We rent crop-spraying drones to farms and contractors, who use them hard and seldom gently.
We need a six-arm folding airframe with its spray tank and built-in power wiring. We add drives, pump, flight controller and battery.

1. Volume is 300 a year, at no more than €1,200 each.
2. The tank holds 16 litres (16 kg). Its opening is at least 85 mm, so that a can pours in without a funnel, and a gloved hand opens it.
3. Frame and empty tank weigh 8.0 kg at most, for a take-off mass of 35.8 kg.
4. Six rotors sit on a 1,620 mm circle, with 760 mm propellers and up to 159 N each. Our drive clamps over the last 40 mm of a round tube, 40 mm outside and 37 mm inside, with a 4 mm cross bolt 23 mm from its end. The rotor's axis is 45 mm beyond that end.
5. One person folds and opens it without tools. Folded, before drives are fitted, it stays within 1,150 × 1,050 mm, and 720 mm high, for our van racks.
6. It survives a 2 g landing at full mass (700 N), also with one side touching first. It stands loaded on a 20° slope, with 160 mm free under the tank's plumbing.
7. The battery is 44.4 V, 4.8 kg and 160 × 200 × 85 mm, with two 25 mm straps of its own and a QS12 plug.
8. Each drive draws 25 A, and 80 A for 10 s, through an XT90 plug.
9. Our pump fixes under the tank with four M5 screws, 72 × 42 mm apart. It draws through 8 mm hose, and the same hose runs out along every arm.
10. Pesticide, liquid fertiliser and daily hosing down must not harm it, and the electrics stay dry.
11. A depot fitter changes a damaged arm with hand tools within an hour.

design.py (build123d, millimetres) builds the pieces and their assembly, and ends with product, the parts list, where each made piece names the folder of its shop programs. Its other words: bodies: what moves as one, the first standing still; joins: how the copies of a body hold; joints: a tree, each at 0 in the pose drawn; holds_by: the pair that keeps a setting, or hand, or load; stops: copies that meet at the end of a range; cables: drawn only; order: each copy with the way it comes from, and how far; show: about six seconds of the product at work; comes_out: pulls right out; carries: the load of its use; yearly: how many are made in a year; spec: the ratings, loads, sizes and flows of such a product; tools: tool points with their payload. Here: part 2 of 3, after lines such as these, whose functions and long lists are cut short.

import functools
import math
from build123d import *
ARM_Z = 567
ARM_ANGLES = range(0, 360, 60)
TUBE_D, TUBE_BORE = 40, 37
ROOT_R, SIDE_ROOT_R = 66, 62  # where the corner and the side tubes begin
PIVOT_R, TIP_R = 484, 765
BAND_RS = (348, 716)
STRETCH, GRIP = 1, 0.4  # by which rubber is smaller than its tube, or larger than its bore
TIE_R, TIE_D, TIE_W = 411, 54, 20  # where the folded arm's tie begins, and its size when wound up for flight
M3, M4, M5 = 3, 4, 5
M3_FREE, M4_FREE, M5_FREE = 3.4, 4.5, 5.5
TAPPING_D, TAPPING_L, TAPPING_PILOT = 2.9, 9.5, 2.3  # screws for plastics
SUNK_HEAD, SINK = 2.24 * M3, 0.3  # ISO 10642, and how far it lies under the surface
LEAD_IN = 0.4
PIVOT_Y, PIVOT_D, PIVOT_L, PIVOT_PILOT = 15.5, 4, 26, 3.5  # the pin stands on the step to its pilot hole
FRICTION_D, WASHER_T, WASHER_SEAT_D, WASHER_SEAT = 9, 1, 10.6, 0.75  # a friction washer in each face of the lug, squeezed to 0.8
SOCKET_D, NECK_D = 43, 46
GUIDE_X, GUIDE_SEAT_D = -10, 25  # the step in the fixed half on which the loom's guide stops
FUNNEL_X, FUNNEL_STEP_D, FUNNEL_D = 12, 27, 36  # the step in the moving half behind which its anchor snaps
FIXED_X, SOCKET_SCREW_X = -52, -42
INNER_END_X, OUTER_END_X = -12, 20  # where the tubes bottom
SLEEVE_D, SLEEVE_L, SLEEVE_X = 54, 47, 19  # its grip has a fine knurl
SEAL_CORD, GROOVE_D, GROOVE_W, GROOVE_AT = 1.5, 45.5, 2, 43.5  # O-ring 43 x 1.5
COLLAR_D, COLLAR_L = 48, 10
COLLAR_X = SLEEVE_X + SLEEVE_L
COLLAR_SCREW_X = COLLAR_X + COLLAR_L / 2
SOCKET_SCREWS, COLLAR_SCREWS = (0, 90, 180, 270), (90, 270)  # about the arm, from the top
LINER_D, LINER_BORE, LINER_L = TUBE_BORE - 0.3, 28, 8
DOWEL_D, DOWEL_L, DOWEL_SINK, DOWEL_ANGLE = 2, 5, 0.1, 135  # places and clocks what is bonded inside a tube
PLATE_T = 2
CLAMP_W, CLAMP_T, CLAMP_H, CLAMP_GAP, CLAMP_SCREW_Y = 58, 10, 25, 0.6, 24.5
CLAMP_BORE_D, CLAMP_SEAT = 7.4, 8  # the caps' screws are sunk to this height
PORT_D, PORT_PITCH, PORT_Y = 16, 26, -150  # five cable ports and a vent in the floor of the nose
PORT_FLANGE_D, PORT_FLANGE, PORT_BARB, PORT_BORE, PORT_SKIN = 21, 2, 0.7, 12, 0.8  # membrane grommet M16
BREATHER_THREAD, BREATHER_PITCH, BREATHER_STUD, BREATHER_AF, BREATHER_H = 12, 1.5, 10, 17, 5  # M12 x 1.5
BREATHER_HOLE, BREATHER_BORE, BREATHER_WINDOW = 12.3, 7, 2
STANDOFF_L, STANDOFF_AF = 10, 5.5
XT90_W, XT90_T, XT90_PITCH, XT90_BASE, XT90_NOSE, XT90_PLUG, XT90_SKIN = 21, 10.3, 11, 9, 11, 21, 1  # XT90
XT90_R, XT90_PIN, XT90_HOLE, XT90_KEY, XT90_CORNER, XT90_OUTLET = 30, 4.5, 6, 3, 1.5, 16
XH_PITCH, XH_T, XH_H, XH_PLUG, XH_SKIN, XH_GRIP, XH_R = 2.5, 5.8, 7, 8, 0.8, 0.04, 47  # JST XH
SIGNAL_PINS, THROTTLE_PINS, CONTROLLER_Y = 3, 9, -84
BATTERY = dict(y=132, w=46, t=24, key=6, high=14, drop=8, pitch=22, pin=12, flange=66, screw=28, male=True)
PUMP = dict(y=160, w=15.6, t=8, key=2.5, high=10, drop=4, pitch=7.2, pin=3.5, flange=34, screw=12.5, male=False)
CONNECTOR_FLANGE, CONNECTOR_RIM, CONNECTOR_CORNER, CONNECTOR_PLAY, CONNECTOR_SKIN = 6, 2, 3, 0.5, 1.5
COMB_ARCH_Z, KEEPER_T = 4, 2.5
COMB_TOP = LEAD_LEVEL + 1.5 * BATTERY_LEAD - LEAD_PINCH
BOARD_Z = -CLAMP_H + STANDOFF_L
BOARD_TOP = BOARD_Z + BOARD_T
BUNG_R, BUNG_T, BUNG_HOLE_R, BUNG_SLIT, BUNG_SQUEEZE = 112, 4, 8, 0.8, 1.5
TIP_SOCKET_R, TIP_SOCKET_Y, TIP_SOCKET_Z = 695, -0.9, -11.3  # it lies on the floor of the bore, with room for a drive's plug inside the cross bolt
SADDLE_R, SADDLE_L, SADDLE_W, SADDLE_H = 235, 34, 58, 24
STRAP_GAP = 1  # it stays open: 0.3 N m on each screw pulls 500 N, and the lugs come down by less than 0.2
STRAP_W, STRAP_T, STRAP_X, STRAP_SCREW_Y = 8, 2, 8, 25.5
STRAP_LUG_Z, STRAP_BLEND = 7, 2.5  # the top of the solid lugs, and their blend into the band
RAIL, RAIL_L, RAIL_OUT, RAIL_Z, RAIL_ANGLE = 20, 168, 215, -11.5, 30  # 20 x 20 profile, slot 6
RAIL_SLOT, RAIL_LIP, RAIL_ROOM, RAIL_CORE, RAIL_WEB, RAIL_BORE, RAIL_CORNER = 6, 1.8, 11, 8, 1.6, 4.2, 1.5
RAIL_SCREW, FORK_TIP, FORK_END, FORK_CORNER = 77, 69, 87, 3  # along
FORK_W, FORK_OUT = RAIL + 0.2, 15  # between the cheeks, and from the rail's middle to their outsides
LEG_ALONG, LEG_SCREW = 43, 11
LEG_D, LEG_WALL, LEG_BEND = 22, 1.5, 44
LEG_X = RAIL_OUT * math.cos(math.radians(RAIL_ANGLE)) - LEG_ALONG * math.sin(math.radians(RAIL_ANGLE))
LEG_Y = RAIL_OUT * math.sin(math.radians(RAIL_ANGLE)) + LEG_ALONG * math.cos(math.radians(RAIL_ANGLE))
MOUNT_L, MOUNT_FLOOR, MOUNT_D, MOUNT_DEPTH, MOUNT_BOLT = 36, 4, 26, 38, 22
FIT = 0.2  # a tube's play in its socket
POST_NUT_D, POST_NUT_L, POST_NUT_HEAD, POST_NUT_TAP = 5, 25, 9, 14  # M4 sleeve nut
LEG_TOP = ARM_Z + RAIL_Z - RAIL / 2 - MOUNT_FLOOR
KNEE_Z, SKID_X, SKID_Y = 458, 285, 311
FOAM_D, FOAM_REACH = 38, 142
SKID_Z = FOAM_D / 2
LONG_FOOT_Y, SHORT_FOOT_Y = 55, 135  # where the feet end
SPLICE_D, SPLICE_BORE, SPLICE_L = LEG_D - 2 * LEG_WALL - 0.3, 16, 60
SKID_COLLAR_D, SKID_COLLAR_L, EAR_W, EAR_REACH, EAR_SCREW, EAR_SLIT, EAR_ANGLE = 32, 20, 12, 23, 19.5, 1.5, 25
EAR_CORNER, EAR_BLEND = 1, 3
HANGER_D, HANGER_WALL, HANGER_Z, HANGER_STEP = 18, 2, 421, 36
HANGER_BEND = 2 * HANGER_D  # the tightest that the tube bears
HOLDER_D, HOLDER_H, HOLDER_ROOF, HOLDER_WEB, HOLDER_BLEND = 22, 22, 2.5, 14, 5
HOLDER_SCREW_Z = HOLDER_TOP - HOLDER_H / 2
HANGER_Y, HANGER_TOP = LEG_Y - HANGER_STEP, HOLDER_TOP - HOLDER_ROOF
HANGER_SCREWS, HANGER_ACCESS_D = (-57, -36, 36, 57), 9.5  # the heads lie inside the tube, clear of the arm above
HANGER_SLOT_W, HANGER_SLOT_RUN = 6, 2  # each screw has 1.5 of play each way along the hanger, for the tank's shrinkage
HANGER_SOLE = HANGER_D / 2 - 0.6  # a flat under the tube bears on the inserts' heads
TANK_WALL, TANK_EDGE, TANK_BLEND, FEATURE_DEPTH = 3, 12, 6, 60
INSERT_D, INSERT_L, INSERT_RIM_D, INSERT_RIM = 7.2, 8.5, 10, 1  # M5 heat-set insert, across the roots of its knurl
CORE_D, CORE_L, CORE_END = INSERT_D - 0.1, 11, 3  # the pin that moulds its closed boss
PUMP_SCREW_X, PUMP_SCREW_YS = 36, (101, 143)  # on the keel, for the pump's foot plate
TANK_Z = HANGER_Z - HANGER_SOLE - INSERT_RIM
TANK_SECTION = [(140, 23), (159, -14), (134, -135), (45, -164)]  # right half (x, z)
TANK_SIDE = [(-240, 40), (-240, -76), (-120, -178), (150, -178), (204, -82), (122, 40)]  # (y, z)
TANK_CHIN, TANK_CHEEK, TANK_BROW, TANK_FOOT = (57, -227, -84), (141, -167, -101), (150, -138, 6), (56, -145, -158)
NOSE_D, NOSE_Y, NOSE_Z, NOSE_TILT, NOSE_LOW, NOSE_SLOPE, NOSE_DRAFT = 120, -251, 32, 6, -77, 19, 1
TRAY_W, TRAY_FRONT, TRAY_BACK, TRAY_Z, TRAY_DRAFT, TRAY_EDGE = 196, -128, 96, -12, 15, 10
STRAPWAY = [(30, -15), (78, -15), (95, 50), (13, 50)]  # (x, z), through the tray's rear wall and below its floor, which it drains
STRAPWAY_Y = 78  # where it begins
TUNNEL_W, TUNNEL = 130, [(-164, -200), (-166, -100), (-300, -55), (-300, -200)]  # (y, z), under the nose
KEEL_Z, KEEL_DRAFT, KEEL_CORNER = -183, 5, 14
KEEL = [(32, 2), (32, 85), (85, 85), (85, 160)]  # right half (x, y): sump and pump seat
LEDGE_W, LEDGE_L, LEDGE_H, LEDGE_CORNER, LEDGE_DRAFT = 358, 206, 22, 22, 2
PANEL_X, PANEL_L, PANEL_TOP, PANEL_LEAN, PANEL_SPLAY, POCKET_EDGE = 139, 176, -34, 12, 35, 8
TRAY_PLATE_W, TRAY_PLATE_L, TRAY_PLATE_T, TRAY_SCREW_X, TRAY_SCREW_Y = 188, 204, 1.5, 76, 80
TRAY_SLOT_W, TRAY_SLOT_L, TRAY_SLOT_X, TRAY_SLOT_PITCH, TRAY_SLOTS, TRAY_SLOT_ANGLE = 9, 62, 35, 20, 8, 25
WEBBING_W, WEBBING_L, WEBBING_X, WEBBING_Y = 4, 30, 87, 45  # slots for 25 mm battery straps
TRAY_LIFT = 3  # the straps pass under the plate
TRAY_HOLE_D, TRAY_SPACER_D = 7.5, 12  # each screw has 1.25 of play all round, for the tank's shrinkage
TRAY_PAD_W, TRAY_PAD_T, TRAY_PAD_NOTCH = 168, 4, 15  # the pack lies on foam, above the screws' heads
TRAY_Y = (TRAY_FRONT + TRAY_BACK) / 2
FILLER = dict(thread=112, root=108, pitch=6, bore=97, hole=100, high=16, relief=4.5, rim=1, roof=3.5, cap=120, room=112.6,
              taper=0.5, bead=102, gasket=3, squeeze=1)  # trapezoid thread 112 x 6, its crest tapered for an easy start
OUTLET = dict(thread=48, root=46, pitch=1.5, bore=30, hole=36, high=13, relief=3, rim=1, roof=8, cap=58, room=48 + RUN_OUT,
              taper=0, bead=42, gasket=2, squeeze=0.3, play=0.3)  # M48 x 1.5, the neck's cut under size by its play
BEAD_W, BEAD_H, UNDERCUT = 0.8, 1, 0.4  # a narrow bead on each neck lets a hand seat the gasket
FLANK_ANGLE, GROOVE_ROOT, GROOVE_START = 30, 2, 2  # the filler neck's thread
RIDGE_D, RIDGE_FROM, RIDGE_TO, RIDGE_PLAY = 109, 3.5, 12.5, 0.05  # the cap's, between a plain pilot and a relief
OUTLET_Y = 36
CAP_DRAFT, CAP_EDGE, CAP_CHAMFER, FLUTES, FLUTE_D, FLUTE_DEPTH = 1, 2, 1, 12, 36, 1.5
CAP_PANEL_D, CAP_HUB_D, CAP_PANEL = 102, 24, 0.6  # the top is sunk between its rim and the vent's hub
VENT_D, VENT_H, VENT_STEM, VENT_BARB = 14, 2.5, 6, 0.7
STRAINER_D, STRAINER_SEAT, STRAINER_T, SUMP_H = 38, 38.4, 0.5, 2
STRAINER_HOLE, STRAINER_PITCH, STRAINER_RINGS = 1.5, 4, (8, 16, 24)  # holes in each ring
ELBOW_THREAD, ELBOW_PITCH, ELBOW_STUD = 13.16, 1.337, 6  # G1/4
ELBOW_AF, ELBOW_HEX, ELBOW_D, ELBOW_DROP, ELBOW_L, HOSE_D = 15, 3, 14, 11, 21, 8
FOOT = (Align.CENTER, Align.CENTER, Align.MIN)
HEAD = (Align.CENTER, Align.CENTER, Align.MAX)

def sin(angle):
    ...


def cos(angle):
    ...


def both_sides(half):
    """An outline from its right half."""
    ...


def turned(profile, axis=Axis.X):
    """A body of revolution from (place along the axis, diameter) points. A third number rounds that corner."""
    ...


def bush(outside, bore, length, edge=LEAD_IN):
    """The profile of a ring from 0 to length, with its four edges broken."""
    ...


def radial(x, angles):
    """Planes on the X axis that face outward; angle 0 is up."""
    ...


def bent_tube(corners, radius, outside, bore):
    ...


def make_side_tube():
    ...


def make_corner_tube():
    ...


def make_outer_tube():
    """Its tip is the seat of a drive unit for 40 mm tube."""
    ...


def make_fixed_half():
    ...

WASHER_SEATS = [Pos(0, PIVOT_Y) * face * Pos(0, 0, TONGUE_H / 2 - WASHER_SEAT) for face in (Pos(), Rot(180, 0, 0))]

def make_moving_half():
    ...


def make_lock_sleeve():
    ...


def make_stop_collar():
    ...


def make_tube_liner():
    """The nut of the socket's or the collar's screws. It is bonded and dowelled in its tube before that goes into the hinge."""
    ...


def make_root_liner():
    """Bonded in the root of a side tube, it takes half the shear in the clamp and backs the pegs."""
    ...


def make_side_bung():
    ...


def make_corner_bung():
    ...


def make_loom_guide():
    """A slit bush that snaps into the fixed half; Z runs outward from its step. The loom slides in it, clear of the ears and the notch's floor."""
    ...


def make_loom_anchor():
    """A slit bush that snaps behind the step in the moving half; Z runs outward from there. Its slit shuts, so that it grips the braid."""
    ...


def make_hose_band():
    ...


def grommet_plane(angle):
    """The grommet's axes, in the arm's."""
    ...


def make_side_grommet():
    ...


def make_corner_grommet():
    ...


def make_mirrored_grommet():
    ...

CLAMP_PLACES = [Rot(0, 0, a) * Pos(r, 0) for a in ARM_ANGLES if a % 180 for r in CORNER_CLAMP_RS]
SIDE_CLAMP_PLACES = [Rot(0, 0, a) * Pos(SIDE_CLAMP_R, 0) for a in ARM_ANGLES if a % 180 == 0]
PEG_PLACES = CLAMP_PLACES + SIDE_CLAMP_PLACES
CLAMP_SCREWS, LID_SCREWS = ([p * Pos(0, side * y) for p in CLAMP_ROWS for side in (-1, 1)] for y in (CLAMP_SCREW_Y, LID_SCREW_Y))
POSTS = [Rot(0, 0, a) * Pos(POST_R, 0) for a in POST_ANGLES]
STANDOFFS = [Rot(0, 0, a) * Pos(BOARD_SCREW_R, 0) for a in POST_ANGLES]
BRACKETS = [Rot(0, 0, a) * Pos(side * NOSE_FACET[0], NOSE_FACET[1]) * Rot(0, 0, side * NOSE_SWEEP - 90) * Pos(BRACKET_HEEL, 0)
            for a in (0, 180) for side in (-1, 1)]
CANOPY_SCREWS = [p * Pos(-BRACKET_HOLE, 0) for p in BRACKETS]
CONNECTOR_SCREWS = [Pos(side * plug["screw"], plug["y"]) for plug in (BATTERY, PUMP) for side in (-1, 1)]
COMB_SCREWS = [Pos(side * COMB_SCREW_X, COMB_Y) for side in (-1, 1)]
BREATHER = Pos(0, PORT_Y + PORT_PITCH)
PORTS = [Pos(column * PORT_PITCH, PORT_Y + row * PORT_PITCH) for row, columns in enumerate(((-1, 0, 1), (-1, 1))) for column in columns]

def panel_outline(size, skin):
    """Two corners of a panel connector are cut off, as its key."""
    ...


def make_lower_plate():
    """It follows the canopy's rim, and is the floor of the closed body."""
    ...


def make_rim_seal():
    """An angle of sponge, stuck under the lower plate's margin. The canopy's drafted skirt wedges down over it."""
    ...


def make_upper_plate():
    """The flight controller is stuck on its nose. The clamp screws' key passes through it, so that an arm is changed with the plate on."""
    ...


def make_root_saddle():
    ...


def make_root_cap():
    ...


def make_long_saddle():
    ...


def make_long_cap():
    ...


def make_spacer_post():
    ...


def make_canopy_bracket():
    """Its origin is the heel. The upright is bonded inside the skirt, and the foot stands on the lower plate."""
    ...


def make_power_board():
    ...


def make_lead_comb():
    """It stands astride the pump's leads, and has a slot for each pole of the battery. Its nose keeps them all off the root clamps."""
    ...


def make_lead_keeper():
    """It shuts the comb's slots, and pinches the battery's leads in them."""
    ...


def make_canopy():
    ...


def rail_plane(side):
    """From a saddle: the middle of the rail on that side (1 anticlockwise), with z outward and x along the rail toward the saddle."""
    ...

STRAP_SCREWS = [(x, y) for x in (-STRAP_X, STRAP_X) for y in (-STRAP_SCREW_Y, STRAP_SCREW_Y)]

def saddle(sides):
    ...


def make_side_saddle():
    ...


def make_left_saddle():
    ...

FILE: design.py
def make_right_saddle():
    return saddle((-1,))


def strap_outline():
    """A band between two solid lugs, seen along the arm."""
    with BuildSketch() as outline:
        Circle(TUBE_D / 2 + STRAP_T)
        Rectangle(SADDLE_W, 2 * STRAP_LUG_Z)
        fillet(outline.vertices().filter_by(lambda v: v.Y > 0 and abs(v.X) < STRAP_SCREW_Y), STRAP_BLEND)
        Circle(TUBE_D / 2, mode=Mode.SUBTRACT)
        with Locations((0, STRAP_GAP)):
            Rectangle(2 * SADDLE_W, TUBE_D, align=(Align.CENTER, Align.MAX), mode=Mode.SUBTRACT)
    return outline.sketch


def make_strap():
    with BuildPart() as strap:
        with BuildSketch(Plane.YZ):
            add(strap_outline())
        extrude(amount=STRAP_W / 2, both=True)
        with Locations((0, -STRAP_SCREW_Y), (0, STRAP_SCREW_Y)):
            Hole(M3_FREE / 2, TUBE_D)
    return strap.part


def rail_section():
    lip, web = RAIL / 2 - RAIL_LIP, RAIL_WEB / math.sqrt(2)
    slot = [(RAIL_CORE / 2 - web, RAIL_CORE / 2), (RAIL_ROOM / 2, RAIL_ROOM / 2 + web), (RAIL_ROOM / 2, lip), (RAIL_SLOT / 2, lip), (RAIL_SLOT / 2, RAIL)]
    with BuildSketch() as section:
        RectangleRounded(RAIL, RAIL, RAIL_CORNER)
        with PolarLocations(0, 4):
            Polygon(*both_sides(slot), align=None, mode=Mode.SUBTRACT)
        Circle(RAIL_BORE / 2, mode=Mode.SUBTRACT)
    return section.sketch


RAIL_HOLES = (-RAIL_SCREW, LEG_ALONG - LEG_SCREW, LEG_ALONG + LEG_SCREW, RAIL_SCREW)


def make_rail():
    with BuildPart() as rail:
        with BuildSketch(Plane.YZ):
            add(rail_section())
        extrude(amount=RAIL_L / 2, both=True)
        with Locations(*((x, 0) for x in RAIL_HOLES)):
            Hole(M4_FREE / 2, RAIL)
    return rail.part


def make_leg_mount():
    """Its origin is the leg's top; the rail lies along X, and +Y is outward."""
    rail_z = MOUNT_FLOOR + RAIL / 2
    with BuildPart() as mount:
        Box(MOUNT_L, 2 * FORK_OUT, MOUNT_FLOOR + RAIL, align=FOOT)
        with Locations((0, 0, MOUNT_FLOOR)):
            Box(MOUNT_L, FORK_W, RAIL, align=FOOT, mode=Mode.SUBTRACT)
        add(turned([(0, LEG_D + FIT), (LEAD_IN - MOUNT_DEPTH, LEG_D + FIT), (-MOUNT_DEPTH, LEG_D + FIT + 2 * LEAD_IN),
                    (-MOUNT_DEPTH, MOUNT_D), (0, MOUNT_D)], Axis.Z))
        with BuildSketch(Plane.XZ):
            with Locations((0, rail_z)):
                SlotCenterToCenter(2 * LEG_SCREW, M4_FREE)
        extrude(amount=-RAIL, mode=Mode.SUBTRACT)
        with Locations(Plane.XZ):
            with Locations((-LEG_SCREW, rail_z), (LEG_SCREW, rail_z)):
                Cylinder(M4 / 2, RAIL, align=FOOT, mode=Mode.SUBTRACT)
            with Locations((0, -MOUNT_BOLT)):
                Hole((POST_NUT_D + FIT) / 2, MOUNT_D)
    return mount.part


def holder_outline():
    with BuildSketch() as outline:
        Circle(MOUNT_D / 2)
        Rectangle(HOLDER_WEB, HANGER_STEP, align=(Align.CENTER, Align.MIN))
        with Locations((0, HANGER_STEP)):
            Circle(HOLDER_D / 2)
        fillet(outline.vertices().filter_by(lambda v: abs(abs(v.X) - HOLDER_WEB / 2) < 0.01), HOLDER_BLEND)
    return outline.sketch


def make_hanger_holder():
    """It sits on the leg, under the mount, and takes one end of a hanger."""
    with BuildPart() as holder:
        extrude(holder_outline(), amount=HOLDER_H, dir=(0, 0, -1))
        with Locations((0, 0, -HOLDER_H)):
            with Locations(Rot(180, 0, 0)):
                CounterSinkHole((LEG_D + FIT) / 2, (LEG_D + FIT) / 2 + LEAD_IN, HOLDER_H, 90)
            with Locations(Pos(0, HANGER_STEP) * Rot(180, 0, 0)):
                CounterSinkHole((HANGER_D + FIT) / 2, (HANGER_D + FIT) / 2 + LEAD_IN, HOLDER_H - HOLDER_ROOF, 90)
        with Locations(Pos(0, 0, -HOLDER_H / 2) * Rot(90, 0, 0), Pos(0, HANGER_STEP, -HOLDER_H / 2) * Rot(-90, 0, 0)):
            Cylinder(M4_FREE / 2, MOUNT_D, align=FOOT, mode=Mode.SUBTRACT)
            Cylinder(M4 / 2, HANGER_STEP, align=HEAD, mode=Mode.SUBTRACT)
    return holder.part


def leg_corners(end):
    """The centre line of the right front (end -1) or right rear (1) leg, from its top."""
    foot_y = -LONG_FOOT_Y if end < 0 else SHORT_FOOT_Y
    return [Vector(x - LEG_X, y - end * LEG_Y, z - LEG_TOP) for x, y, z in
            ((LEG_X, end * LEG_Y, LEG_TOP), (LEG_X, end * LEG_Y, KNEE_Z), (SKID_X, end * SKID_Y, SKID_Z), (SKID_X, foot_y, SKID_Z))]


def leg_holes(end):
    """Place, way and size of the holes for the mount and for the hanger's holder."""
    return [((0, 0, -MOUNT_BOLT), (cos(RAIL_ANGLE), end * sin(RAIL_ANGLE), 0), POST_NUT_D + FIT), ((0, 0, HOLDER_SCREW_Z - LEG_TOP), (0, end, 0), M4_FREE)]


def leg(end):
    with BuildPart() as tube:
        add(bent_tube(leg_corners(end), LEG_BEND, LEG_D, LEG_D - 2 * LEG_WALL))
        for at, along, d in leg_holes(end):
            with Locations(Plane(at, z_dir=along)):
                Hole(d / 2, LEG_D)
    return tube.part


def make_long_leg():
    return leg(-1)


def make_short_leg():
    return leg(1)


def foam_plane(end):
    """At a leg's lower corner: x along the skid, y toward the knee."""
    _, knee, corner, foot = leg_corners(end)
    return Plane(corner, x_dir=foot - corner, z_dir=(foot - corner).cross(knee - corner))


def make_foam_sleeve():
    knee = foam_plane(1).to_local_coords(leg_corners(1)[1])
    return bent_tube([(FOAM_REACH, 0, 0), (0, 0, 0), knee.normalized() * FOAM_REACH], LEG_BEND, FOAM_D, LEG_D - STRETCH)


def make_skid_tube():
    with BuildPart() as tube:
        Cylinder(LEG_D / 2, LONG_FOOT_Y + SHORT_FOOT_Y, align=FOOT)
        Hole(LEG_D / 2 - LEG_WALL)
    return tube.part


def make_splice():
    return turned(bush(SPLICE_D, SPLICE_BORE, SPLICE_L))


def skid_collar_outline():
    with BuildSketch() as outline:
        Circle(SKID_COLLAR_D / 2)
        Rectangle(EAR_REACH, EAR_W, align=(Align.MIN, Align.CENTER))
        fillet(outline.vertices().filter_by(lambda v: v.X > EAR_SCREW), EAR_CORNER)
        fillet(outline.vertices().filter_by(lambda v: 0 < v.X < SKID_COLLAR_D / 2), EAR_BLEND)
    return outline.sketch


def make_skid_collar():
    with BuildPart() as collar:
        extrude(skid_collar_outline(), amount=SKID_COLLAR_L / 2, both=True)
        with Locations((0, 0, SKID_COLLAR_L / 2)):
            CounterSinkHole(LEG_D / 2, LEG_D / 2 + LEAD_IN, SKID_COLLAR_L, 90)
        Box(SKID_COLLAR_D, EAR_SLIT, SKID_COLLAR_L, align=(Align.MIN, Align.CENTER, Align.CENTER), mode=Mode.SUBTRACT)
        with Locations(Pos(EAR_SCREW, 0) * Rot(-90, 0, 0)):
            Cylinder(M3_FREE / 2, EAR_W, align=FOOT, mode=Mode.SUBTRACT)
            Cylinder(M3 / 2, EAR_W, align=HEAD, mode=Mode.SUBTRACT)
    return collar.part


HANGER_CORNERS = [Vector(0, y, z - HANGER_Z) for y, z in ((-HANGER_Y, HANGER_TOP), (-HANGER_Y, HANGER_Z), (HANGER_Y, HANGER_Z), (HANGER_Y, HANGER_TOP))]


def make_hanger():
    with BuildPart() as hanger:
        add(bent_tube(HANGER_CORNERS, HANGER_BEND, HANGER_D, HANGER_D - 2 * HANGER_WALL))
        split(bisect_by=Plane.XY.offset(-HANGER_SOLE))
        for width, depth in ((HANGER_ACCESS_D, HANGER_D), (HANGER_SLOT_W, -HANGER_WALL)):
            with BuildSketch(Plane.XY.offset(HANGER_WALL - HANGER_D / 2)):
                with Locations(*((0, y) for y in HANGER_SCREWS)):
                    SlotCenterToCenter(HANGER_SLOT_RUN, width, rotation=90)
            extrude(amount=depth, mode=Mode.SUBTRACT)
        with Locations(Pos(0, 0, HOLDER_SCREW_Z - HANGER_Z) * Rot(90, 0, 0)):
            Hole(M4_FREE / 2, 2 * HANGER_Y)
    return hanger.part


# ---------------------------------------------------------------- tank

FILLER_SEAT = Pos(0, NOSE_Y, NOSE_Z) * Rot(NOSE_TILT, 0, 0)
OUTLET_SEAT = Pos(0, OUTLET_Y, KEEL_Z) * Rot(180, 0, 0)
LEDGE_INSERTS = [Pos(x, y) for x in (-LEG_X, LEG_X) for y in HANGER_SCREWS]
TRAY_SCREWS = [(x, y) for x in (-TRAY_SCREW_X, TRAY_SCREW_X) for y in (-TRAY_SCREW_Y, TRAY_SCREW_Y)]
TRAY_INSERTS = [Pos(x, TRAY_Y + y, TRAY_Z) for x, y in TRAY_SCREWS]
PUMP_INSERTS = [Pos(x, y, KEEL_Z) * Rot(180, 0, 0) for x in (-PUMP_SCREW_X, PUMP_SCREW_X) for y in PUMP_SCREW_YS]
TANK_INSERTS = LEDGE_INSERTS + TRAY_INSERTS + PUMP_INSERTS


def creases(body):
    """The edges at which two faces meet at an angle."""
    sides = {}
    for face in body.faces():
        for edge in face.edges():
            sides.setdefault(edge, []).append(face)
    return [e for e, faces in sides.items() if len(faces) == 2 and faces[0].normal_at(e @ 0.5).get_angle(faces[1].normal_at(e @ 0.5)) > 3]


def facet(a, b, c):
    return Plane(a, z_dir=(Vector(b) - Vector(a)).cross(Vector(c) - Vector(a)))


def rounded(block, grow, radius):
    """A block with flat faces, grown all round, with its edges rounded about the same centres."""
    with BuildPart() as body:
        add(block)
        if grow:
            offset(amount=grow, kind=Kind.INTERSECTION)
        fillet(body.edges(), radius + grow)
    return body.part


def tank_hull(inset):
    with BuildPart() as hull:
        with BuildSketch(Plane.XZ):
            Polygon(*both_sides(TANK_SECTION[::-1]), align=None)
        extrude(amount=LEDGE_W, both=True)
        with BuildSketch(Plane.YZ):
            Polygon(*TANK_SIDE, align=None)
        extrude(amount=LEDGE_W, both=True, mode=Mode.INTERSECT)
        for corners in ((TANK_CHIN, TANK_CHEEK, TANK_BROW), (TANK_CHIN, TANK_FOOT, TANK_CHEEK)):
            split(bisect_by=facet(*corners), keep=Keep.BOTTOM)
            split(bisect_by=facet(*((-x, y, z) for x, y, z in corners)), keep=Keep.TOP)
    return rounded(hull.part, -inset, TANK_EDGE)


def tank_nose(inset):
    with BuildPart() as nose:
        with Locations((0, NOSE_Y, NOSE_Z)):
            Cone(NOSE_D / 2 - inset + NOSE_D * sin(NOSE_DRAFT) * 2, NOSE_D / 2 - inset - NOSE_D * sin(NOSE_DRAFT) * 2, 4 * NOSE_D, rotation=(0, 0, 90))
        split(bisect_by=Plane(FILLER_SEAT).offset(-inset), keep=Keep.BOTTOM)
        split(bisect_by=Plane(Pos(0, NOSE_Y, NOSE_LOW) * Rot(-NOSE_SLOPE, 0, 0)).offset(inset))
        fillet(creases(nose.part), TANK_BLEND - inset)
    return nose.part


def tank_tray(inset):
    with BuildPart() as tray:
        with BuildSketch(Plane.XY.offset(TRAY_Z)):
            with Locations((0, TRAY_Y)):
                Rectangle(TRAY_W, TRAY_BACK - TRAY_FRONT)
        extrude(amount=FEATURE_DEPTH)
        draft(tray.faces().filter_by(Plane.XY, reverse=True), Plane.XY.offset(TRAY_Z), -TRAY_DRAFT)
    return rounded(tray.part, inset, TRAY_EDGE)


def tank_tunnel(inset):
    with BuildPart() as tunnel:
        with BuildSketch(Plane.YZ):
            Polygon(*TUNNEL, align=None)
        extrude(amount=TUNNEL_W / 2, both=True)
        draft(tunnel.faces().filter_by(Axis.X), Plane.XY.offset(TUNNEL[1][1]), LEDGE_DRAFT)
    return rounded(tunnel.part, inset, TANK_EDGE)


def tank_keel(inset):
    with BuildPart() as keel:
        with BuildSketch(Plane.XY.offset(KEEL_Z + inset)) as outline:
            Polygon(*both_sides(KEEL), align=None)
            fillet(outline.vertices(), KEEL_CORNER)
            if inset:
                offset(amount=-inset)
        extrude(amount=FEATURE_DEPTH, taper=-KEEL_DRAFT)
        fillet(keel.faces().sort_by(Axis.Z)[0].edges(), TANK_BLEND - inset)
    return keel.part


def tank_strapways(inset):
    with BuildPart() as ways:
        with BuildSketch(Plane.XZ.offset(-STRAPWAY_Y)):
            Polygon(*STRAPWAY, align=None)
        extrude(amount=-2 * FEATURE_DEPTH)
    way = rounded(ways.part, inset, POCKET_EDGE)
    return [way, way.mirror(Plane.YZ)]


def tank_ledges(inset):
    with BuildPart() as ledges:
        with BuildSketch(Plane.XY.offset(inset - LEDGE_H)):
            RectangleRounded(LEDGE_W - 2 * inset, LEDGE_L - 2 * inset, LEDGE_CORNER - inset)
        extrude(amount=LEDGE_H - 2 * inset, taper=LEDGE_DRAFT)
        fillet(creases(ledges.part), TANK_BLEND - inset)
    return ledges.part


def tank_panels(inset):
    with BuildPart() as panels:
        floor = Plane((PANEL_X, 0, PANEL_TOP), x_dir=(0, 1, 0), z_dir=(cos(PANEL_LEAN), 0, -sin(PANEL_LEAN)))
        with BuildSketch(floor):
            Rectangle(PANEL_L, LEDGE_W)
        extrude(amount=FEATURE_DEPTH)
        draft(panels.faces().filter_by(Axis.Y), floor, -PANEL_SPLAY)
        split(bisect_by=Plane.XY.offset(PANEL_TOP), keep=Keep.BOTTOM)
    panel = rounded(panels.part, inset, POCKET_EDGE)
    return [panel, panel.mirror(Plane.YZ)]


@functools.cache
def tank_body(inset):
    """The tank as a solid lump, inset from its outside. Each boss and pocket is blended in."""
    hull = tank_hull(inset)
    stages = [([tank_ledges(inset), tank_keel(inset)], [tank_tray(inset), tank_tunnel(inset)]),
              ([tank_nose(inset)], tank_strapways(inset) + tank_panels(inset))]
    with BuildPart() as tank:
        add(hull)
        for bosses, pockets in stages:
            add(bosses, clean=False)
            fillet(creases(tank.part), TANK_BLEND + inset)
            add(pockets, clean=False, mode=Mode.SUBTRACT)
            fillet(creases(tank.part), TANK_BLEND - inset)
    return tank.part


@functools.cache
def tank_lump(inset):
    """The same with a pocket for each insert. The wall closes over them, so that no fixing passes through it."""
    body = tank_body(inset)
    with BuildPart() as pocket:
        with Locations((0, 0, -CORE_L - inset)):
            Cylinder(CORE_D / 2 + inset, CORE_L + inset + INSERT_RIM, align=FOOT)
        fillet(pocket.faces().sort_by(Axis.Z)[0].edges(), CORE_END + inset)
    with BuildPart() as tank:
        add(body, clean=False)
        add([seat * pocket.part for seat in TANK_INSERTS], clean=False, mode=Mode.SUBTRACT)
    return tank.part


def make_tank():
    outside, room = tank_lump(0), tank_lump(TANK_WALL)
    with BuildPart() as tank:
        add(outside, clean=False)
        add(room, clean=False, mode=Mode.SUBTRACT)
        with BuildPart(mode=Mode.SUBTRACT):
            for seat, port in ((FILLER_SEAT, FILLER), (OUTLET_SEAT, OUTLET)):
                with Locations(seat):
                    Cylinder(port["hole"] / 2, 2 * TANK_WALL + 2)
    return tank.part


def neck_top(port, side):
    """The bead's outer (1) or inner (-1) flank, and the face beside it as far as the thread or the bore."""
    land, edge, crest = port["high"] - BEAD_H, (port["thread"] - port["root"]) / 4, port["thread"] - port["taper"]
    flank = [(port["high"], port["bead"] + side * BEAD_W), (land, port["bead"] + side * (BEAD_W + 2 * BEAD_H))]
    return flank + ([(land, crest - 2 * edge), (land - edge, crest)] if side > 0 else [(land, port["bore"])])


def neck(port):
    """A threaded ring. Its spigot centres it in the tank, and its shoulder is pressed on the flat round the hole and spin-welded there."""
    foot = port["root"] - UNDERCUT
    return turned([(-TANK_WALL, port["bore"]), (-TANK_WALL, port["hole"] - 2 * LEAD_IN), (LEAD_IN - TANK_WALL, port["hole"]), (0, port["hole"]), (0, foot),
                   (port["relief"], foot), (port["relief"], port["thread"]), *neck_top(port, 1)[::-1], *neck_top(port, -1)], Axis.Z)


FLANK_SLOPE = math.tan(math.radians(FLANK_ANGLE))
RIDGE_CREST = FILLER["pitch"] - GROOVE_ROOT - (FILLER["room"] - RIDGE_D) * FLANK_SLOPE
RIDGE_START = GROOVE_START + (GROOVE_ROOT + (RIDGE_D - FILLER["root"]) * FLANK_SLOPE - RIDGE_CREST) / 2 - RIDGE_PLAY  # the gasket lifts the cap


def filler_coil(d, width, start, turns):
    """The filler's thread from a height, half a turn at a time: so wide at diameter d, and wider outward."""
    depth = (FILLER["room"] - d) / 2 + LEAD_IN
    outer = width + 2 * depth * FLANK_SLOPE
    with BuildPart() as coil:
        with BuildLine() as path:
            Helix(FILLER["pitch"], FILLER["pitch"] / 2, d / 2)
        with BuildSketch(Plane.XZ):
            Polygon((d / 2, -width / 2), (d / 2 + depth, -outer / 2), (d / 2 + depth, outer / 2), (d / 2, width / 2), align=None)
        sweep(path=path.wire(), is_frenet=True)
    return [Pos(0, 0, start + k * FILLER["pitch"] / 2) * Rot(0, 0, 180 * k) * coil.part for k in range(2 * turns)]


def make_filler_neck():
    blank, groove = neck(FILLER), filler_coil(FILLER["root"], GROOVE_ROOT, GROOVE_START, 3)
    with BuildPart() as ring:
        add(blank)
        for length in groove:
            add(length, mode=Mode.SUBTRACT)
    return ring.part


def make_outlet_neck():
    return neck(OUTLET)


def ceiling(port):
    return port["high"] + port["gasket"] - port["squeeze"]


def cap_top(port):
    return ceiling(port) + port["roof"]


def filler_cap_room():
    """The bore, less its thread."""
    ridge = filler_coil(RIDGE_D, RIDGE_CREST, RIDGE_START - FILLER["pitch"], 4)
    with BuildPart() as room:
        with Locations((0, 0, FILLER["rim"])):
            Cylinder(FILLER["room"] / 2, ceiling(FILLER) - FILLER["rim"], align=FOOT)
        for length in ridge:
            add(length, mode=Mode.SUBTRACT)
        for low, high in ((FILLER["rim"], RIDGE_FROM), (RIDGE_TO, ceiling(FILLER))):
            with Locations((0, 0, low)):
                Cylinder(FILLER["room"] / 2, high - low, align=FOOT)
    return room.part


def filler_cap_body():
    with BuildPart() as body:
        with BuildSketch(Plane.XY.offset(FILLER["rim"])) as outline:
            Circle(FILLER["cap"] / 2)
            with PolarLocations(FILLER["cap"] / 2 + FLUTE_D / 2 - FLUTE_DEPTH, FLUTES):
                Circle(FLUTE_D / 2, mode=Mode.SUBTRACT)
            fillet(outline.vertices(), FLUTE_D / 4)
        extrude(amount=cap_top(FILLER) - FILLER["rim"], taper=CAP_DRAFT)
        fillet(body.faces().sort_by(Axis.Z)[-1].edges(), CAP_EDGE)
        with BuildSketch(Plane.XY.offset(cap_top(FILLER))):
            Circle(CAP_PANEL_D / 2)
            Circle(CAP_HUB_D / 2, mode=Mode.SUBTRACT)
        extrude(amount=-CAP_PANEL, taper=45, mode=Mode.SUBTRACT)
    return body.part


def make_filler_cap():
    body, room = filler_cap_body(), filler_cap_room()
    with BuildPart() as cap:
        add(body)
        add(room, mode=Mode.SUBTRACT)
        Hole(VENT_STEM / 2)
    return cap.part


def make_outlet_cap():
    under = ceiling(OUTLET) - OUTLET["relief"]
    room = turned([(OUTLET["rim"], 0), (OUTLET["rim"], OUTLET["thread"]), (under, OUTLET["thread"]), (under, OUTLET["room"]),
                   (ceiling(OUTLET), OUTLET["room"]), (ceiling(OUTLET), 0)], Axis.Z)
    with BuildPart() as cap:
        with Locations((0, 0, OUTLET["rim"])):
            Cylinder(OUTLET["cap"] / 2, cap_top(OUTLET) - OUTLET["rim"], align=FOOT)
        chamfer(cap.edges().filter_by(GeomType.CIRCLE), CAP_CHAMFER)
        add(room, mode=Mode.SUBTRACT)
        with Locations((0, 0, ceiling(OUTLET))):
            Cylinder(STRAINER_SEAT / 2, STRAINER_T, align=FOOT, mode=Mode.SUBTRACT)
            Cylinder(OUTLET["bore"] / 2, SUMP_H, align=FOOT, mode=Mode.SUBTRACT)
        Hole(ELBOW_THREAD / 2)
    return cap.part


def gasket(port):
    """It is pressed into its cap, behind the thread."""
    with BuildPart() as ring:
        Cylinder((port["room"] + GRIP) / 2, port["gasket"], align=FOOT)
        Hole((port["bore"] - STRETCH) / 2)
    return ring.part


def make_filler_gasket():
    return gasket(FILLER)


def make_outlet_gasket():
    return gasket(OUTLET)


def make_strainer():
    with BuildPart() as disc:
        with BuildSketch():
            Circle(STRAINER_D / 2)
            for ring, count in enumerate(STRAINER_RINGS, 1):
                with PolarLocations(ring * STRAINER_PITCH, count):
                    Circle(STRAINER_HOLE / 2, mode=Mode.SUBTRACT)
        extrude(amount=STRAINER_T)
    return disc.part

def make_battery_plate():
    with BuildPart() as plate:
        with BuildSketch():
            RectangleRounded(TRAY_PLATE_W, TRAY_PLATE_L, TRAY_EDGE)
            for side in (1, -1):
                with Locations((side * TRAY_SLOT_X, 0)):
                    with GridLocations(0, TRAY_SLOT_PITCH, 1, TRAY_SLOTS):
                        SlotOverall(TRAY_SLOT_L, TRAY_SLOT_W, rotation=side * TRAY_SLOT_ANGLE, mode=Mode.SUBTRACT)
            with GridLocations(2 * WEBBING_X, 2 * WEBBING_Y, 2, 2):
                SlotOverall(WEBBING_L, WEBBING_W, rotation=90, mode=Mode.SUBTRACT)
            with Locations(*TRAY_SCREWS):
                Circle(TRAY_HOLE_D / 2, mode=Mode.SUBTRACT)
        extrude(amount=TRAY_PLATE_T)
    return plate.part


def make_battery_pad():
    with BuildPart() as pad:
        with BuildSketch():
            RectangleRounded(TRAY_PAD_W, TRAY_PLATE_L, TRAY_EDGE)
            with GridLocations(2 * TRAY_SCREW_X + TRAY_PAD_NOTCH, 2 * TRAY_SCREW_Y, 2, 2):
                SlotCenterToCenter(TRAY_PAD_NOTCH, TRAY_PAD_NOTCH, mode=Mode.SUBTRACT)
        extrude(amount=TRAY_PAD_T)
    return pad.part


# ---------------------------------------------------------------- bought parts

BUTTON_HEADS = {M3: (5.7, 1.65, 2), M4: (7.6, 2.2, 2.5), M5: (9.5, 2.75, 3)}  # ISO 7380: across, high, key
CAP_HEADS = {M3: (5.5, 3, 2.5), M4: (7, 4, 3), M5: (8.5, 5, 4)}  # ISO 4762
FLANGED_HEAD, FLANGED_RIM, TRAY_SCREW_L = 11.8, 1, 12  # ISO 7380-2, M5


def make_button_screw(d, length):
    across, high, key = BUTTON_HEADS[d]
    with BuildPart() as screw:
        Cylinder(across / 2, high, align=FOOT)
        fillet(screw.edges().sort_by(Axis.Z)[-1], 0.85 * high)
        Cylinder(d / 2, length, align=HEAD)
        with BuildSketch(Plane.XY.offset(high)):
            RegularPolygon(key / 2, 6, major_radius=False)
        extrude(amount=-0.6 * high, mode=Mode.SUBTRACT)
    return screw.part


def make_cap_screw(d, length):
    across, high, key = CAP_HEADS[d]
    with BuildPart() as screw:
        Cylinder(across / 2, high, align=FOOT)
        chamfer(screw.edges().sort_by(Axis.Z)[-1], 0.1 * high)
        Cylinder(d / 2, length, align=HEAD)
        with BuildSketch(Plane.XY.offset(high)):
            RegularPolygon(key / 2, 6, major_radius=False)
        extrude(amount=-0.55 * high, mode=Mode.SUBTRACT)
    return screw.part


def make_collar_screw():
    """ISO 10642 M3 x 10"""
    with BuildPart() as screw:
        Cone(M3 / 2, SUNK_HEAD / 2, (SUNK_HEAD - M3) / 2, align=HEAD)
        Cylinder(M3 / 2, 10, align=HEAD)
        with BuildSketch():
            RegularPolygon(1, 6, major_radius=False)
        extrude(amount=-1.2, mode=Mode.SUBTRACT)
    return screw.part


def make_tray_screw():
    plain = make_button_screw(M5, TRAY_SCREW_L)
    with BuildPart() as screw:
        add(plain)
        Cylinder(FLANGED_HEAD / 2, FLANGED_RIM, align=FOOT)
    return screw.part


def make_tapping_screw():
    across, high = 5.5, 2.4
    with BuildPart() as screw:
        add(turned([(high, 0), (high, across, high / 2), (0, across), (0, TAPPING_D), (high - TAPPING_L, TAPPING_D), (-TAPPING_L, TAPPING_D / 5),
                    (-TAPPING_L, 0)], Axis.Z))
        with Locations((0, 0, high), Pos(0, 0, high) * Rot(0, 0, 90)):
            Box(TAPPING_D, TAPPING_D / 4, high, mode=Mode.SUBTRACT)
    return screw.part


def make_leg_nut():
    _, high, key = BUTTON_HEADS[M4]
    with BuildPart() as nut:
        Cylinder(POST_NUT_HEAD / 2, high, align=FOOT)
        fillet(nut.edges().sort_by(Axis.Z)[-1], 0.85 * high)
        Cylinder(POST_NUT_D / 2, POST_NUT_L, align=HEAD)
        with Locations((0, 0, -POST_NUT_L)):
            Cylinder(M4 / 2, POST_NUT_TAP, align=FOOT, mode=Mode.SUBTRACT)
        with BuildSketch(Plane.XY.offset(high)):
            RegularPolygon(key / 2, 6, major_radius=False)
        extrude(amount=-high, mode=Mode.SUBTRACT)
    return nut.part


def washer(outside, bore, thickness):
    with BuildPart() as ring:
        Cylinder(outside / 2, thickness, align=FOOT)
        Hole(bore / 2)
    return ring.part


def make_friction_washer():
    return washer(FRICTION_D, PIVOT_D, WASHER_T)


def make_tray_spacer():
    return washer(TRAY_SPACER_D, M5_FREE, TRAY_LIFT)


def make_arm_tie():
    """Drawn as it is in flight, wound tight on its own tube. Its eye and its turns are not drawn"""
    return washer(TIE_D, TUBE_D, TIE_W)


def make_pin(d, length):
    """ISO 2338"""
    with BuildPart() as pin:
        Cylinder(d / 2, length, align=FOOT)
        chamfer(pin.edges().filter_by(GeomType.CIRCLE), d / 10)
    return pin.part


def make_sleeve_seal():
    with BuildPart() as ring:
        Torus((SOCKET_D + SEAL_CORD) / 2, SEAL_CORD / 2)
    return ring.part


def make_standoff():
    with BuildPart() as standoff:
        with BuildSketch():
            RegularPolygon(STANDOFF_AF / 2, 6, major_radius=False)
            Circle(M3 / 2, mode=Mode.SUBTRACT)
        extrude(amount=STANDOFF_L)
    return standoff.part


def make_tank_insert():
    """It is pressed in hot. The crossed knurl, 7.6 across, by which the melt holds it is not drawn"""
    with BuildPart() as insert:
        Cylinder(INSERT_RIM_D / 2, INSERT_RIM, align=FOOT)
        Cylinder(INSERT_D / 2, INSERT_L, align=HEAD)
        chamfer(insert.faces().sort_by(Axis.Z)[0].edges(), LEAD_IN)
        Hole(M5 / 2)
    return insert.part


def make_vent():
    with BuildPart() as vent:
        Cylinder(VENT_D / 2, VENT_H, align=FOOT)
        fillet(vent.edges().sort_by(Axis.Z)[-1], 0.8 * VENT_H)
        Cylinder((VENT_STEM + GRIP) / 2, FILLER["roof"], align=HEAD)
        with Locations((0, 0, -FILLER["roof"])):  # its barb
            Cone(VENT_STEM / 2 - VENT_BARB, VENT_STEM / 2 + VENT_BARB, VENT_H, align=HEAD)
    return vent.part


def make_port_grommet():
    """Its skin keeps the port shut until the buyer pushes a lead through."""
    neck, top = PORT_D + GRIP, PLATE_T + PORT_FLANGE
    return turned([(-PORT_FLANGE, 0), (-PORT_FLANGE, PORT_FLANGE_D, PORT_FLANGE / 2), (0, PORT_FLANGE_D), (0, neck), (PLATE_T, neck),
                   (PLATE_T, PORT_D + 2 * PORT_BARB), (top, PORT_D - STRETCH), (top, PORT_BORE), (PORT_SKIN - PORT_FLANGE, PORT_BORE),
                   (PORT_SKIN - PORT_FLANGE, 0)], Axis.Z)


def make_breather():
    """The barometer's static port. Its membrane, between the windows and the bore, is not drawn"""
    with BuildPart() as breather:
        with BuildSketch():
            RegularPolygon(BREATHER_AF / 2, 6, major_radius=False)
        extrude(amount=BREATHER_H)
        Cylinder(BREATHER_THREAD / 2, BREATHER_STUD, align=HEAD)
        with Locations((0, 0, (BREATHER_H + BREATHER_WINDOW) / 2)):
            Cylinder(BREATHER_BORE / 2, 2 * BREATHER_STUD, align=HEAD, mode=Mode.SUBTRACT)
            Box(BREATHER_BORE / 2, 2 * BREATHER_AF, BREATHER_WINDOW, align=HEAD, mode=Mode.SUBTRACT)
    return breather.part


def make_breather_nut():
    with BuildPart() as nut:
        with BuildSketch():
            RegularPolygon(BREATHER_AF / 2, 6, major_radius=False)
            Circle(BREATHER_THREAD / 2, mode=Mode.SUBTRACT)
        extrude(amount=BREATHER_H)
    return nut.part


def make_elbow():
    with BuildPart() as elbow:
        Cylinder(ELBOW_THREAD / 2, ELBOW_STUD, align=HEAD)
        with BuildSketch():
            RegularPolygon(ELBOW_AF / 2, 6, major_radius=False)
        extrude(amount=ELBOW_HEX)
        Cylinder(ELBOW_D / 2 - 1, ELBOW_DROP, align=FOOT)
        with BuildPart():
            with BuildSketch(Plane.YZ.offset(ELBOW_D / 2 + 1)):
                with Locations((0, ELBOW_DROP)):
                    Circle(ELBOW_D / 2)
            body = extrude(amount=-ELBOW_L - ELBOW_D / 2)
            fillet(body.edges().filter_by(GeomType.CIRCLE), 2)
        with Locations((0, 0, ELBOW_DROP)):
            Cylinder(HOSE_D / 2 - 0.5, ELBOW_DROP + ELBOW_STUD, align=HEAD, mode=Mode.SUBTRACT)
            with Locations((HOSE_D / 2, 0)):
                Cylinder(HOSE_D / 2, 2 * ELBOW_L, rotation=(0, 90, 0), align=HEAD, mode=Mode.SUBTRACT)
    return elbow.part


def xt90_outline(skin):
    """Two corners are cut off, as its key. That end, toward -Y, is minus."""
    with BuildSketch() as outline:
        Rectangle(XT90_T - 2 * skin, XT90_W - 2 * skin)
        chamfer(outline.vertices().group_by(Axis.Y)[0], XT90_KEY - 0.6 * skin)
        fillet(outline.vertices().group_by(Axis.Y)[-1], max(XT90_CORNER - skin, LEAD_IN))
    return outline.sketch


def make_motor_socket():
    base, nose = xt90_outline(0), xt90_outline(XT90_SKIN)
    with BuildPart() as socket:
        extrude(base, amount=XT90_BASE)
        extrude(nose, amount=XT90_BASE + XT90_NOSE)
        with Locations(*((0, y, XT90_BASE + XT90_NOSE) for y in (-XT90_PITCH / 2, XT90_PITCH / 2))):
            Hole(XT90_PIN / 2, XT90_NOSE - 1)
    return socket.part


def make_motor_plug():
    shell, mouth = xt90_outline(0), xt90_outline(XT90_SKIN)
    with BuildPart() as plug:
        extrude(shell, amount=XT90_PLUG)
        extrude(mouth, amount=XT90_NOSE, mode=Mode.SUBTRACT)
        with Locations(*((0, y, XT90_NOSE) for y in (-XT90_PITCH / 2, XT90_PITCH / 2))):
            Cylinder(XT90_PIN / 2, XT90_NOSE - 2, align=HEAD)
    return plug.part


def make_xh_socket(pins):
    width = (pins + 1) * XH_PITCH
    with BuildPart() as socket:
        Box(XH_T, width, XH_H, align=FOOT)
        with Locations((0, 0, 2 * XH_SKIN)):
            Box(XH_T - 2 * XH_SKIN, width - 2 * XH_SKIN, XH_H, align=FOOT, mode=Mode.SUBTRACT)
    return socket.part


def make_xh_plug(pins):
    with BuildPart() as plug:
        Box(XH_T - 2 * XH_SKIN + XH_GRIP, (pins + 1) * XH_PITCH - 2 * XH_SKIN, XH_PLUG, align=FOOT)
    return plug.part


def make_panel_plug(size):
    """It is screwed on the lower plate, and faces down through it. The battery's has pins; the pump's, which is live, has sunk sockets."""
    shell, mouth = panel_outline(size, 0), panel_outline(size, CONNECTOR_SKIN)
    with BuildPart() as plug:
        with BuildSketch(Plane.XY.offset(-size["drop"])):
            add(shell)
        extrude(amount=size["drop"] + size["high"])
        with BuildSketch():
            RectangleRounded(size["flange"], size["t"] + 2 * CONNECTOR_RIM, CONNECTOR_CORNER)
            with GridLocations(2 * size["screw"], 0, 2, 1):
                Circle(M3 / 2, mode=Mode.SUBTRACT)
        extrude(amount=CONNECTOR_FLANGE)
        with BuildSketch(Plane.XY.offset(-size["drop"])):
            if size["male"]:
                add(mouth)
            with GridLocations(size["pitch"], 0, 2, 1):
                Circle(size["pin"] / 2, mode=Mode.SUBTRACT if size["male"] else Mode.ADD)
        extrude(amount=size["drop"] + CONNECTOR_FLANGE, mode=Mode.SUBTRACT)
    return plug.part


# ---------------------------------------------------------------- where everything sits

BODY, TANK = Pos(0, 0, ARM_Z), Pos(0, 0, TANK_Z)
ARMS = [BODY * Rot(0, 0, a) for a in ARM_ANGLES]
HINGES = [arm * Pos(PIVOT_R, 0) for arm in ARMS]
SADDLES = [arm * Pos(SADDLE_R, 0) for arm in ARMS]
ALONG_X, FLIP = Rot(0, 90, 0), Rot(180, 0, 0)
UNDER, OVER = Pos(0, 0, ARM_Z - CLAMP_H - PLATE_T), Pos(0, 0, ARM_Z + CLAMP_H + PLATE_T)
DECK, BOARD = Pos(0, 0, ARM_Z - CLAMP_H), Pos(0, 0, ARM_Z + BOARD_TOP)
CONTROLLER_PLUG = OVER * Pos(0, CONTROLLER_Y, (XH_T + XH_GRIP) / 2 - XH_SKIN) * Rot(90, 0, 0) * Rot(0, 0, 90)
SIDES = [Rot(0, 0, 0), Rot(0, 0, 180)]  # the left gear is the right one turned round
ENDS = (-1, 1)
RAILS = [side * SADDLES[0] * rail_plane(end).location * Rot(0, 0, 180) for side in SIDES for end in ENDS]
LEG_TOPS = [side * Pos(LEG_X, end * LEG_Y, LEG_TOP) for side in SIDES for end in ENDS]
MOUNTS = [top * Rot(0, 0, end * RAIL_ANGLE - 90) for top, end in zip(LEG_TOPS, 2 * ENDS)]
HOLDERS = [top * Pos(0, 0, -MOUNT_DEPTH) * Rot(0, 0, 90 + 90 * end) for top, end in zip(LEG_TOPS, 2 * ENDS)]
SPLICES = [side * Pos(SKID_X, y, SKID_Z) for side in SIDES for y in (-LONG_FOOT_Y, SHORT_FOOT_Y)]
SKID_COLLARS = [p * Rot(0, EAR_ANGLE, 0) * Rot(90, 0, 0) for p in SPLICES]
GROMMET_PLACES = {a: arm * grommet_plane(a).location for arm, a in zip(ARMS, ARM_ANGLES)}
DOWELS = [p.offset(TUBE_D / 2 - DOWEL_SINK - DOWEL_L).location for x in (SOCKET_SCREW_X, COLLAR_SCREW_X) for p in radial(x, [DOWEL_ANGLE])]
BUNGS = [arm * Pos(BUNG_R, 0) * Plane.YZ.location for arm in ARMS]
MOTOR_PLUGS = [arm * Pos(XT90_R, 0, BOARD_TOP + XT90_BASE) for arm in ARMS]
TIP_SOCKETS = [arm * Pos(TIP_SOCKET_R, TIP_SOCKET_Y, TIP_SOCKET_Z) * ALONG_X for arm in ARMS]
TRAY_PLATE = TANK * Pos(0, TRAY_Y, TRAY_Z + INSERT_RIM + TRAY_LIFT)


if __name__ == "__main__":
    side_tube, corner_tube, outer_tube = make_side_tube(), make_corner_tube(), make_outer_tube()
    fixed_half, moving_half, friction_washer = make_fixed_half(), make_moving_half(), make_friction_washer()
    lock_sleeve, stop_collar, tube_liner, hose_band = make_lock_sleeve(), make_stop_collar(), make_tube_liner(), make_hose_band()
    side_grommet, corner_grommet, mirrored_grommet = make_side_grommet(), make_corner_grommet(), make_mirrored_grommet()
    pivot_pin, dowel, sleeve_seal = make_pin(PIVOT_D, PIVOT_L), make_pin(DOWEL_D, DOWEL_L), make_sleeve_seal()
    root_liner, long_saddle, long_cap = make_root_liner(), make_long_saddle(), make_long_cap()
    side_bung, corner_bung, loom_guide, loom_anchor = make_side_bung(), make_corner_bung(), make_loom_guide(), make_loom_anchor()
    root_saddle, root_cap, spacer_post, canopy_bracket = make_root_saddle(), make_root_cap(), make_spacer_post(), make_canopy_bracket()
    side_saddle, left_saddle, right_saddle, strap, rail = make_side_saddle(), make_left_saddle(), make_right_saddle(), make_strap(), make_rail()
    leg_mount, hanger_holder, hanger, long_leg, short_leg = make_leg_mount(), make_hanger_holder(), make_hanger(), make_long_leg(), make_short_leg()
    foam_sleeve, skid_tube, splice, skid_collar = make_foam_sleeve(), make_skid_tube(), make_splice(), make_skid_collar()
    motor_socket, motor_plug, signal_socket, signal_plug = make_motor_socket(), make_motor_plug(), make_xh_socket(SIGNAL_PINS), make_xh_plug(SIGNAL_PINS)
    standoff, tank_insert, collar_screw, leg_nut = make_standoff(), make_tank_insert(), make_collar_screw(), make_leg_nut()
    tray_spacer, tray_screw, throttle_plug = make_tray_spacer(), make_tray_screw(), make_xh_plug(THROTTLE_PINS)
    port_grommet, tapping_screw, arm_tie = make_port_grommet(), make_tapping_screw(), make_arm_tie()
    m3x6, m3x8, m4x8, m4x10, m4x25, m4x30 = (make_button_screw(*size) for size in ((M3, 6), (M3, 8), (M4, 8), (M4, 10), (M4, 25), (M4, 30)))
    m3x12, clamp_screw, tank_screw = (make_cap_screw(*size) for size in ((M3, 12), (M4, 16), (M5, 10)))

    assembly = Compound(children=[
        UNDER * make_lower_plate(),  # Lower plate-1
        UNDER * make_rim_seal(),  # Rim seal-1
        *[UNDER * p * port_grommet for p in PORTS],  # Port grommet
        UNDER * BREATHER * FLIP * make_breather(),  # Breather-1
        DECK * BREATHER * make_breather_nut(),  # Breather nut-1
        Pos(0, 0, ARM_Z + CLAMP_H) * make_upper_plate(),  # Upper plate-1
        BODY * make_canopy(),  # Canopy-1
        *[BODY * p * FLIP * root_saddle for p in CLAMP_PLACES],  # Root saddle
        *[BODY * p * root_cap for p in CLAMP_PLACES],  # Root cap
        *[BODY * p * FLIP * long_saddle for p in SIDE_CLAMP_PLACES],  # Long saddle
        *[BODY * p * long_cap for p in SIDE_CLAMP_PLACES],  # Long cap
        *[BODY * p * spacer_post for p in POSTS],  # Spacer post
        *[DECK * p * canopy_bracket for p in BRACKETS],  # Canopy bracket
        *[UNDER * p * FLIP * m4x10 for p in CLAMP_SCREWS + POSTS],  # Plate screw
        *[OVER * p * m4x10 for p in POSTS],  # Post screw
        *[deck * p * face * m4x10 for deck, face in ((UNDER, FLIP), (OVER, Pos())) for p in PEG_PLACES],  # Peg screw
        *[BODY * p * Pos(0, 0, CLAMP_SEAT) * clamp_screw for p in CLAMP_SCREWS],  # Clamp screw
        *[OVER * p * m4x8 for p in LID_SCREWS],  # Lid screw
        *[UNDER * p * FLIP * m3x6 for p in STANDOFFS],  # Deck screw
        *[UNDER * p * FLIP * m3x8 for p in CONNECTOR_SCREWS],  # Panel screw
        *[UNDER * p * FLIP * m3x6 for p in CANOPY_SCREWS],  # Canopy screw
        Pos(0, 0, ARM_Z + BOARD_Z) * make_power_board(),  # Power board-1
        *[DECK * p * standoff for p in STANDOFFS],  # Standoff
        *[BOARD * p * m3x6 for p in STANDOFFS],  # Board screw
        *[arm * Pos(XT90_R, 0, BOARD_TOP) * motor_socket for arm in ARMS],  # Motor socket
        *[p * motor_plug for p in MOTOR_PLUGS],  # Motor plug
        *[arm * Pos(XH_R, 0, BOARD_TOP) * signal_socket for arm in ARMS],  # Signal socket
        *[arm * Pos(XH_R, 0, BOARD_TOP + 2 * XH_SKIN) * signal_plug for arm in ARMS],  # Signal plug
        *[p * motor_socket for p in TIP_SOCKETS],  # Tip socket
        BOARD * Rot(0, 0, 90) * make_xh_socket(THROTTLE_PINS),  # Throttle socket-1
        BOARD * Pos(0, 0, 2 * XH_SKIN) * Rot(0, 0, 90) * throttle_plug,  # Throttle plug-1
        CONTROLLER_PLUG * throttle_plug,  # Throttle plug-2
        DECK * Pos(0, BATTERY["y"]) * make_panel_plug(BATTERY),  # Battery plug-1
        DECK * Pos(0, PUMP["y"]) * make_panel_plug(PUMP),  # Pump socket-1
        BODY * make_lead_comb(),  # Lead comb-1
        BODY * Pos(0, 0, COMB_TOP) * make_lead_keeper(),  # Lead keeper-1
        *[end * p * face * tapping_screw for end, face in ((UNDER, FLIP), (BODY * Pos(0, 0, COMB_TOP + KEEPER_T), Pos())) for p in COMB_SCREWS],  # Comb screw
        *[arm * Pos(SIDE_ROOT_R, 0) * side_tube for arm in ARMS[::3]],  # Side tube
        *[arm * Pos(SIDE_ROOT_R, 0) * root_liner for arm in ARMS[::3]],  # Root liner
        *[arm * Pos(ROOT_R, 0) * corner_tube for arm, a in zip(ARMS, ARM_ANGLES) if a % 180],  # Corner tube
        *[p * side_bung for p in BUNGS[::3]],  # Side bung
        *[p * corner_bung for p, a in zip(BUNGS, ARM_ANGLES) if a % 180],  # Corner bung
        *[h * Pos(GUIDE_X, 0) * Plane.YZ.location * loom_guide for h in HINGES],  # Loom guide
        *[h * Pos(FUNNEL_X, 0) * Plane.YZ.location * loom_anchor for h in HINGES],  # Loom anchor
        *[GROMMET_PLACES[a] * side_grommet for a in ARM_ANGLES[::3]],  # Side grommet
        *[GROMMET_PLACES[a] * corner_grommet for a in ARM_ANGLES[1::3]],  # Corner grommet
        *[GROMMET_PLACES[a] * mirrored_grommet for a in ARM_ANGLES[2::3]],  # Mirrored grommet
        *[arm * Pos(r, 0) * Plane.YZ.location * hose_band for arm in ARMS for r in BAND_RS],  # Hose band
        *[arm * Pos(TIE_R, 0) * Plane.YZ.location * arm_tie for arm in ARMS],  # Arm tie
        *[h * fixed_half for h in HINGES],  # Fixed half
        *[h * Pos(x - LINER_L / 2, 0) * tube_liner for h in HINGES for x in (SOCKET_SCREW_X, COLLAR_SCREW_X)],  # Tube liner
        *[h * p * dowel for h in HINGES for p in DOWELS],  # Dowel
        *[h * p.offset(SOCKET_D / 2).location * m3x8 for h in HINGES for p in radial(SOCKET_SCREW_X, SOCKET_SCREWS)],  # Socket screw
        *[h * Pos(0, PIVOT_Y, -PIVOT_L / 2) * pivot_pin for h in HINGES],  # Pivot pin
        *[h * moving_half for h in HINGES],  # Moving half
        *[h * p * friction_washer for h in HINGES for p in WASHER_SEATS],  # Friction washer
        *[h * Pos(SLEEVE_X, 0) * lock_sleeve for h in HINGES],  # Lock sleeve
        *[h * Pos(SLEEVE_X + GROOVE_AT + GROOVE_W / 2, 0) * ALONG_X * sleeve_seal for h in HINGES],  # Sleeve seal
        *[h * Pos(COLLAR_X, 0) * stop_collar for h in HINGES],  # Stop collar
        *[h * p.offset(COLLAR_D / 2 - SINK).location * collar_screw for h in HINGES for p in radial(COLLAR_SCREW_X, COLLAR_SCREWS)],  # Collar screw
        *[h * Pos(OUTER_END_X, 0) * outer_tube for h in HINGES],  # Outer tube
        *[SADDLES[k] * side_saddle for k in (0, 3)],  # Side saddle
        *[SADDLES[k] * left_saddle for k in (5, 2)],  # Left saddle
        *[SADDLES[k] * right_saddle for k in (1, 4)],  # Right saddle
        *[s * Pos(x, 0) * strap for s in SADDLES for x in (-STRAP_X, STRAP_X)],  # Strap
        *[s * Pos(x, y, STRAP_LUG_Z) * m3x12 for s in SADDLES for x, y in STRAP_SCREWS],  # Strap screw
        *[p * rail for p in RAILS],  # Rail
        *[p * Pos(x, 0, FORK_OUT) * m4x30 for p in RAILS for x in RAIL_HOLES],  # Rail screw
        *[p * leg_mount for p in MOUNTS],  # Leg mount
        *[p * Pos(0, MOUNT_D / 2, -MOUNT_BOLT) * Rot(-90, 0, 0) * m4x10 for p in MOUNTS],  # Leg bolt
        *[p * Pos(0, -MOUNT_D / 2, -MOUNT_BOLT) * Rot(90, 0, 0) * leg_nut for p in MOUNTS],  # Leg nut
        *[p * long_leg for p in LEG_TOPS[::2]],  # Long leg
        *[p * short_leg for p in LEG_TOPS[1::2]],  # Short leg
        *[p * foam_plane(end).location * foam_sleeve for p, end in zip(LEG_TOPS, 2 * ENDS)],  # Foam sleeve
        *[p * Rot(-90, 0, 0) * skid_tube for p in SPLICES[::2]],  # Skid tube
        *[p * Rot(0, 0, 90) * Pos(-SPLICE_L / 2, 0) * splice for p in SPLICES],  # Splice
        *[p * skid_collar for p in SKID_COLLARS],  # Skid collar
        *[p * Pos(EAR_SCREW, EAR_W / 2) * Rot(-90, 0, 0) * m3x12 for p in SKID_COLLARS],  # Pinch screw
        *[p * hanger_holder for p in HOLDERS],  # Hanger holder
        *[p * Pos(0, -MOUNT_D / 2, -HOLDER_H / 2) * Rot(90, 0, 0) * m4x30 for p in HOLDERS],  # Holder screw
        *[p * Pos(0, HANGER_STEP + HOLDER_D / 2, -HOLDER_H / 2) * Rot(-90, 0, 0) * m4x25 for p in HOLDERS],  # Hanger screw
        *[side * Pos(LEG_X, 0, HANGER_Z) * hanger for side in SIDES],  # Hanger
        TANK * make_tank(),  # Tank-1
        *[TANK * p * tank_insert for p in TANK_INSERTS],  # Tank insert
        *[TANK * p * Pos(0, 0, INSERT_RIM + HANGER_SOLE + HANGER_WALL - HANGER_D / 2) * tank_screw for p in LEDGE_INSERTS],  # Tank screw
        *[TANK * p * Pos(0, 0, INSERT_RIM) * tray_spacer for p in TRAY_INSERTS],  # Tray spacer
        TRAY_PLATE * make_battery_plate(),  # Battery plate-1
        TRAY_PLATE * Pos(0, 0, TRAY_PLATE_T) * make_battery_pad(),  # Battery pad-1
        *[TANK * p * Pos(0, 0, INSERT_RIM + TRAY_LIFT + TRAY_PLATE_T) * tray_screw for p in TRAY_INSERTS],  # Tray screw
        TANK * FILLER_SEAT * make_filler_neck(),  # Filler neck-1
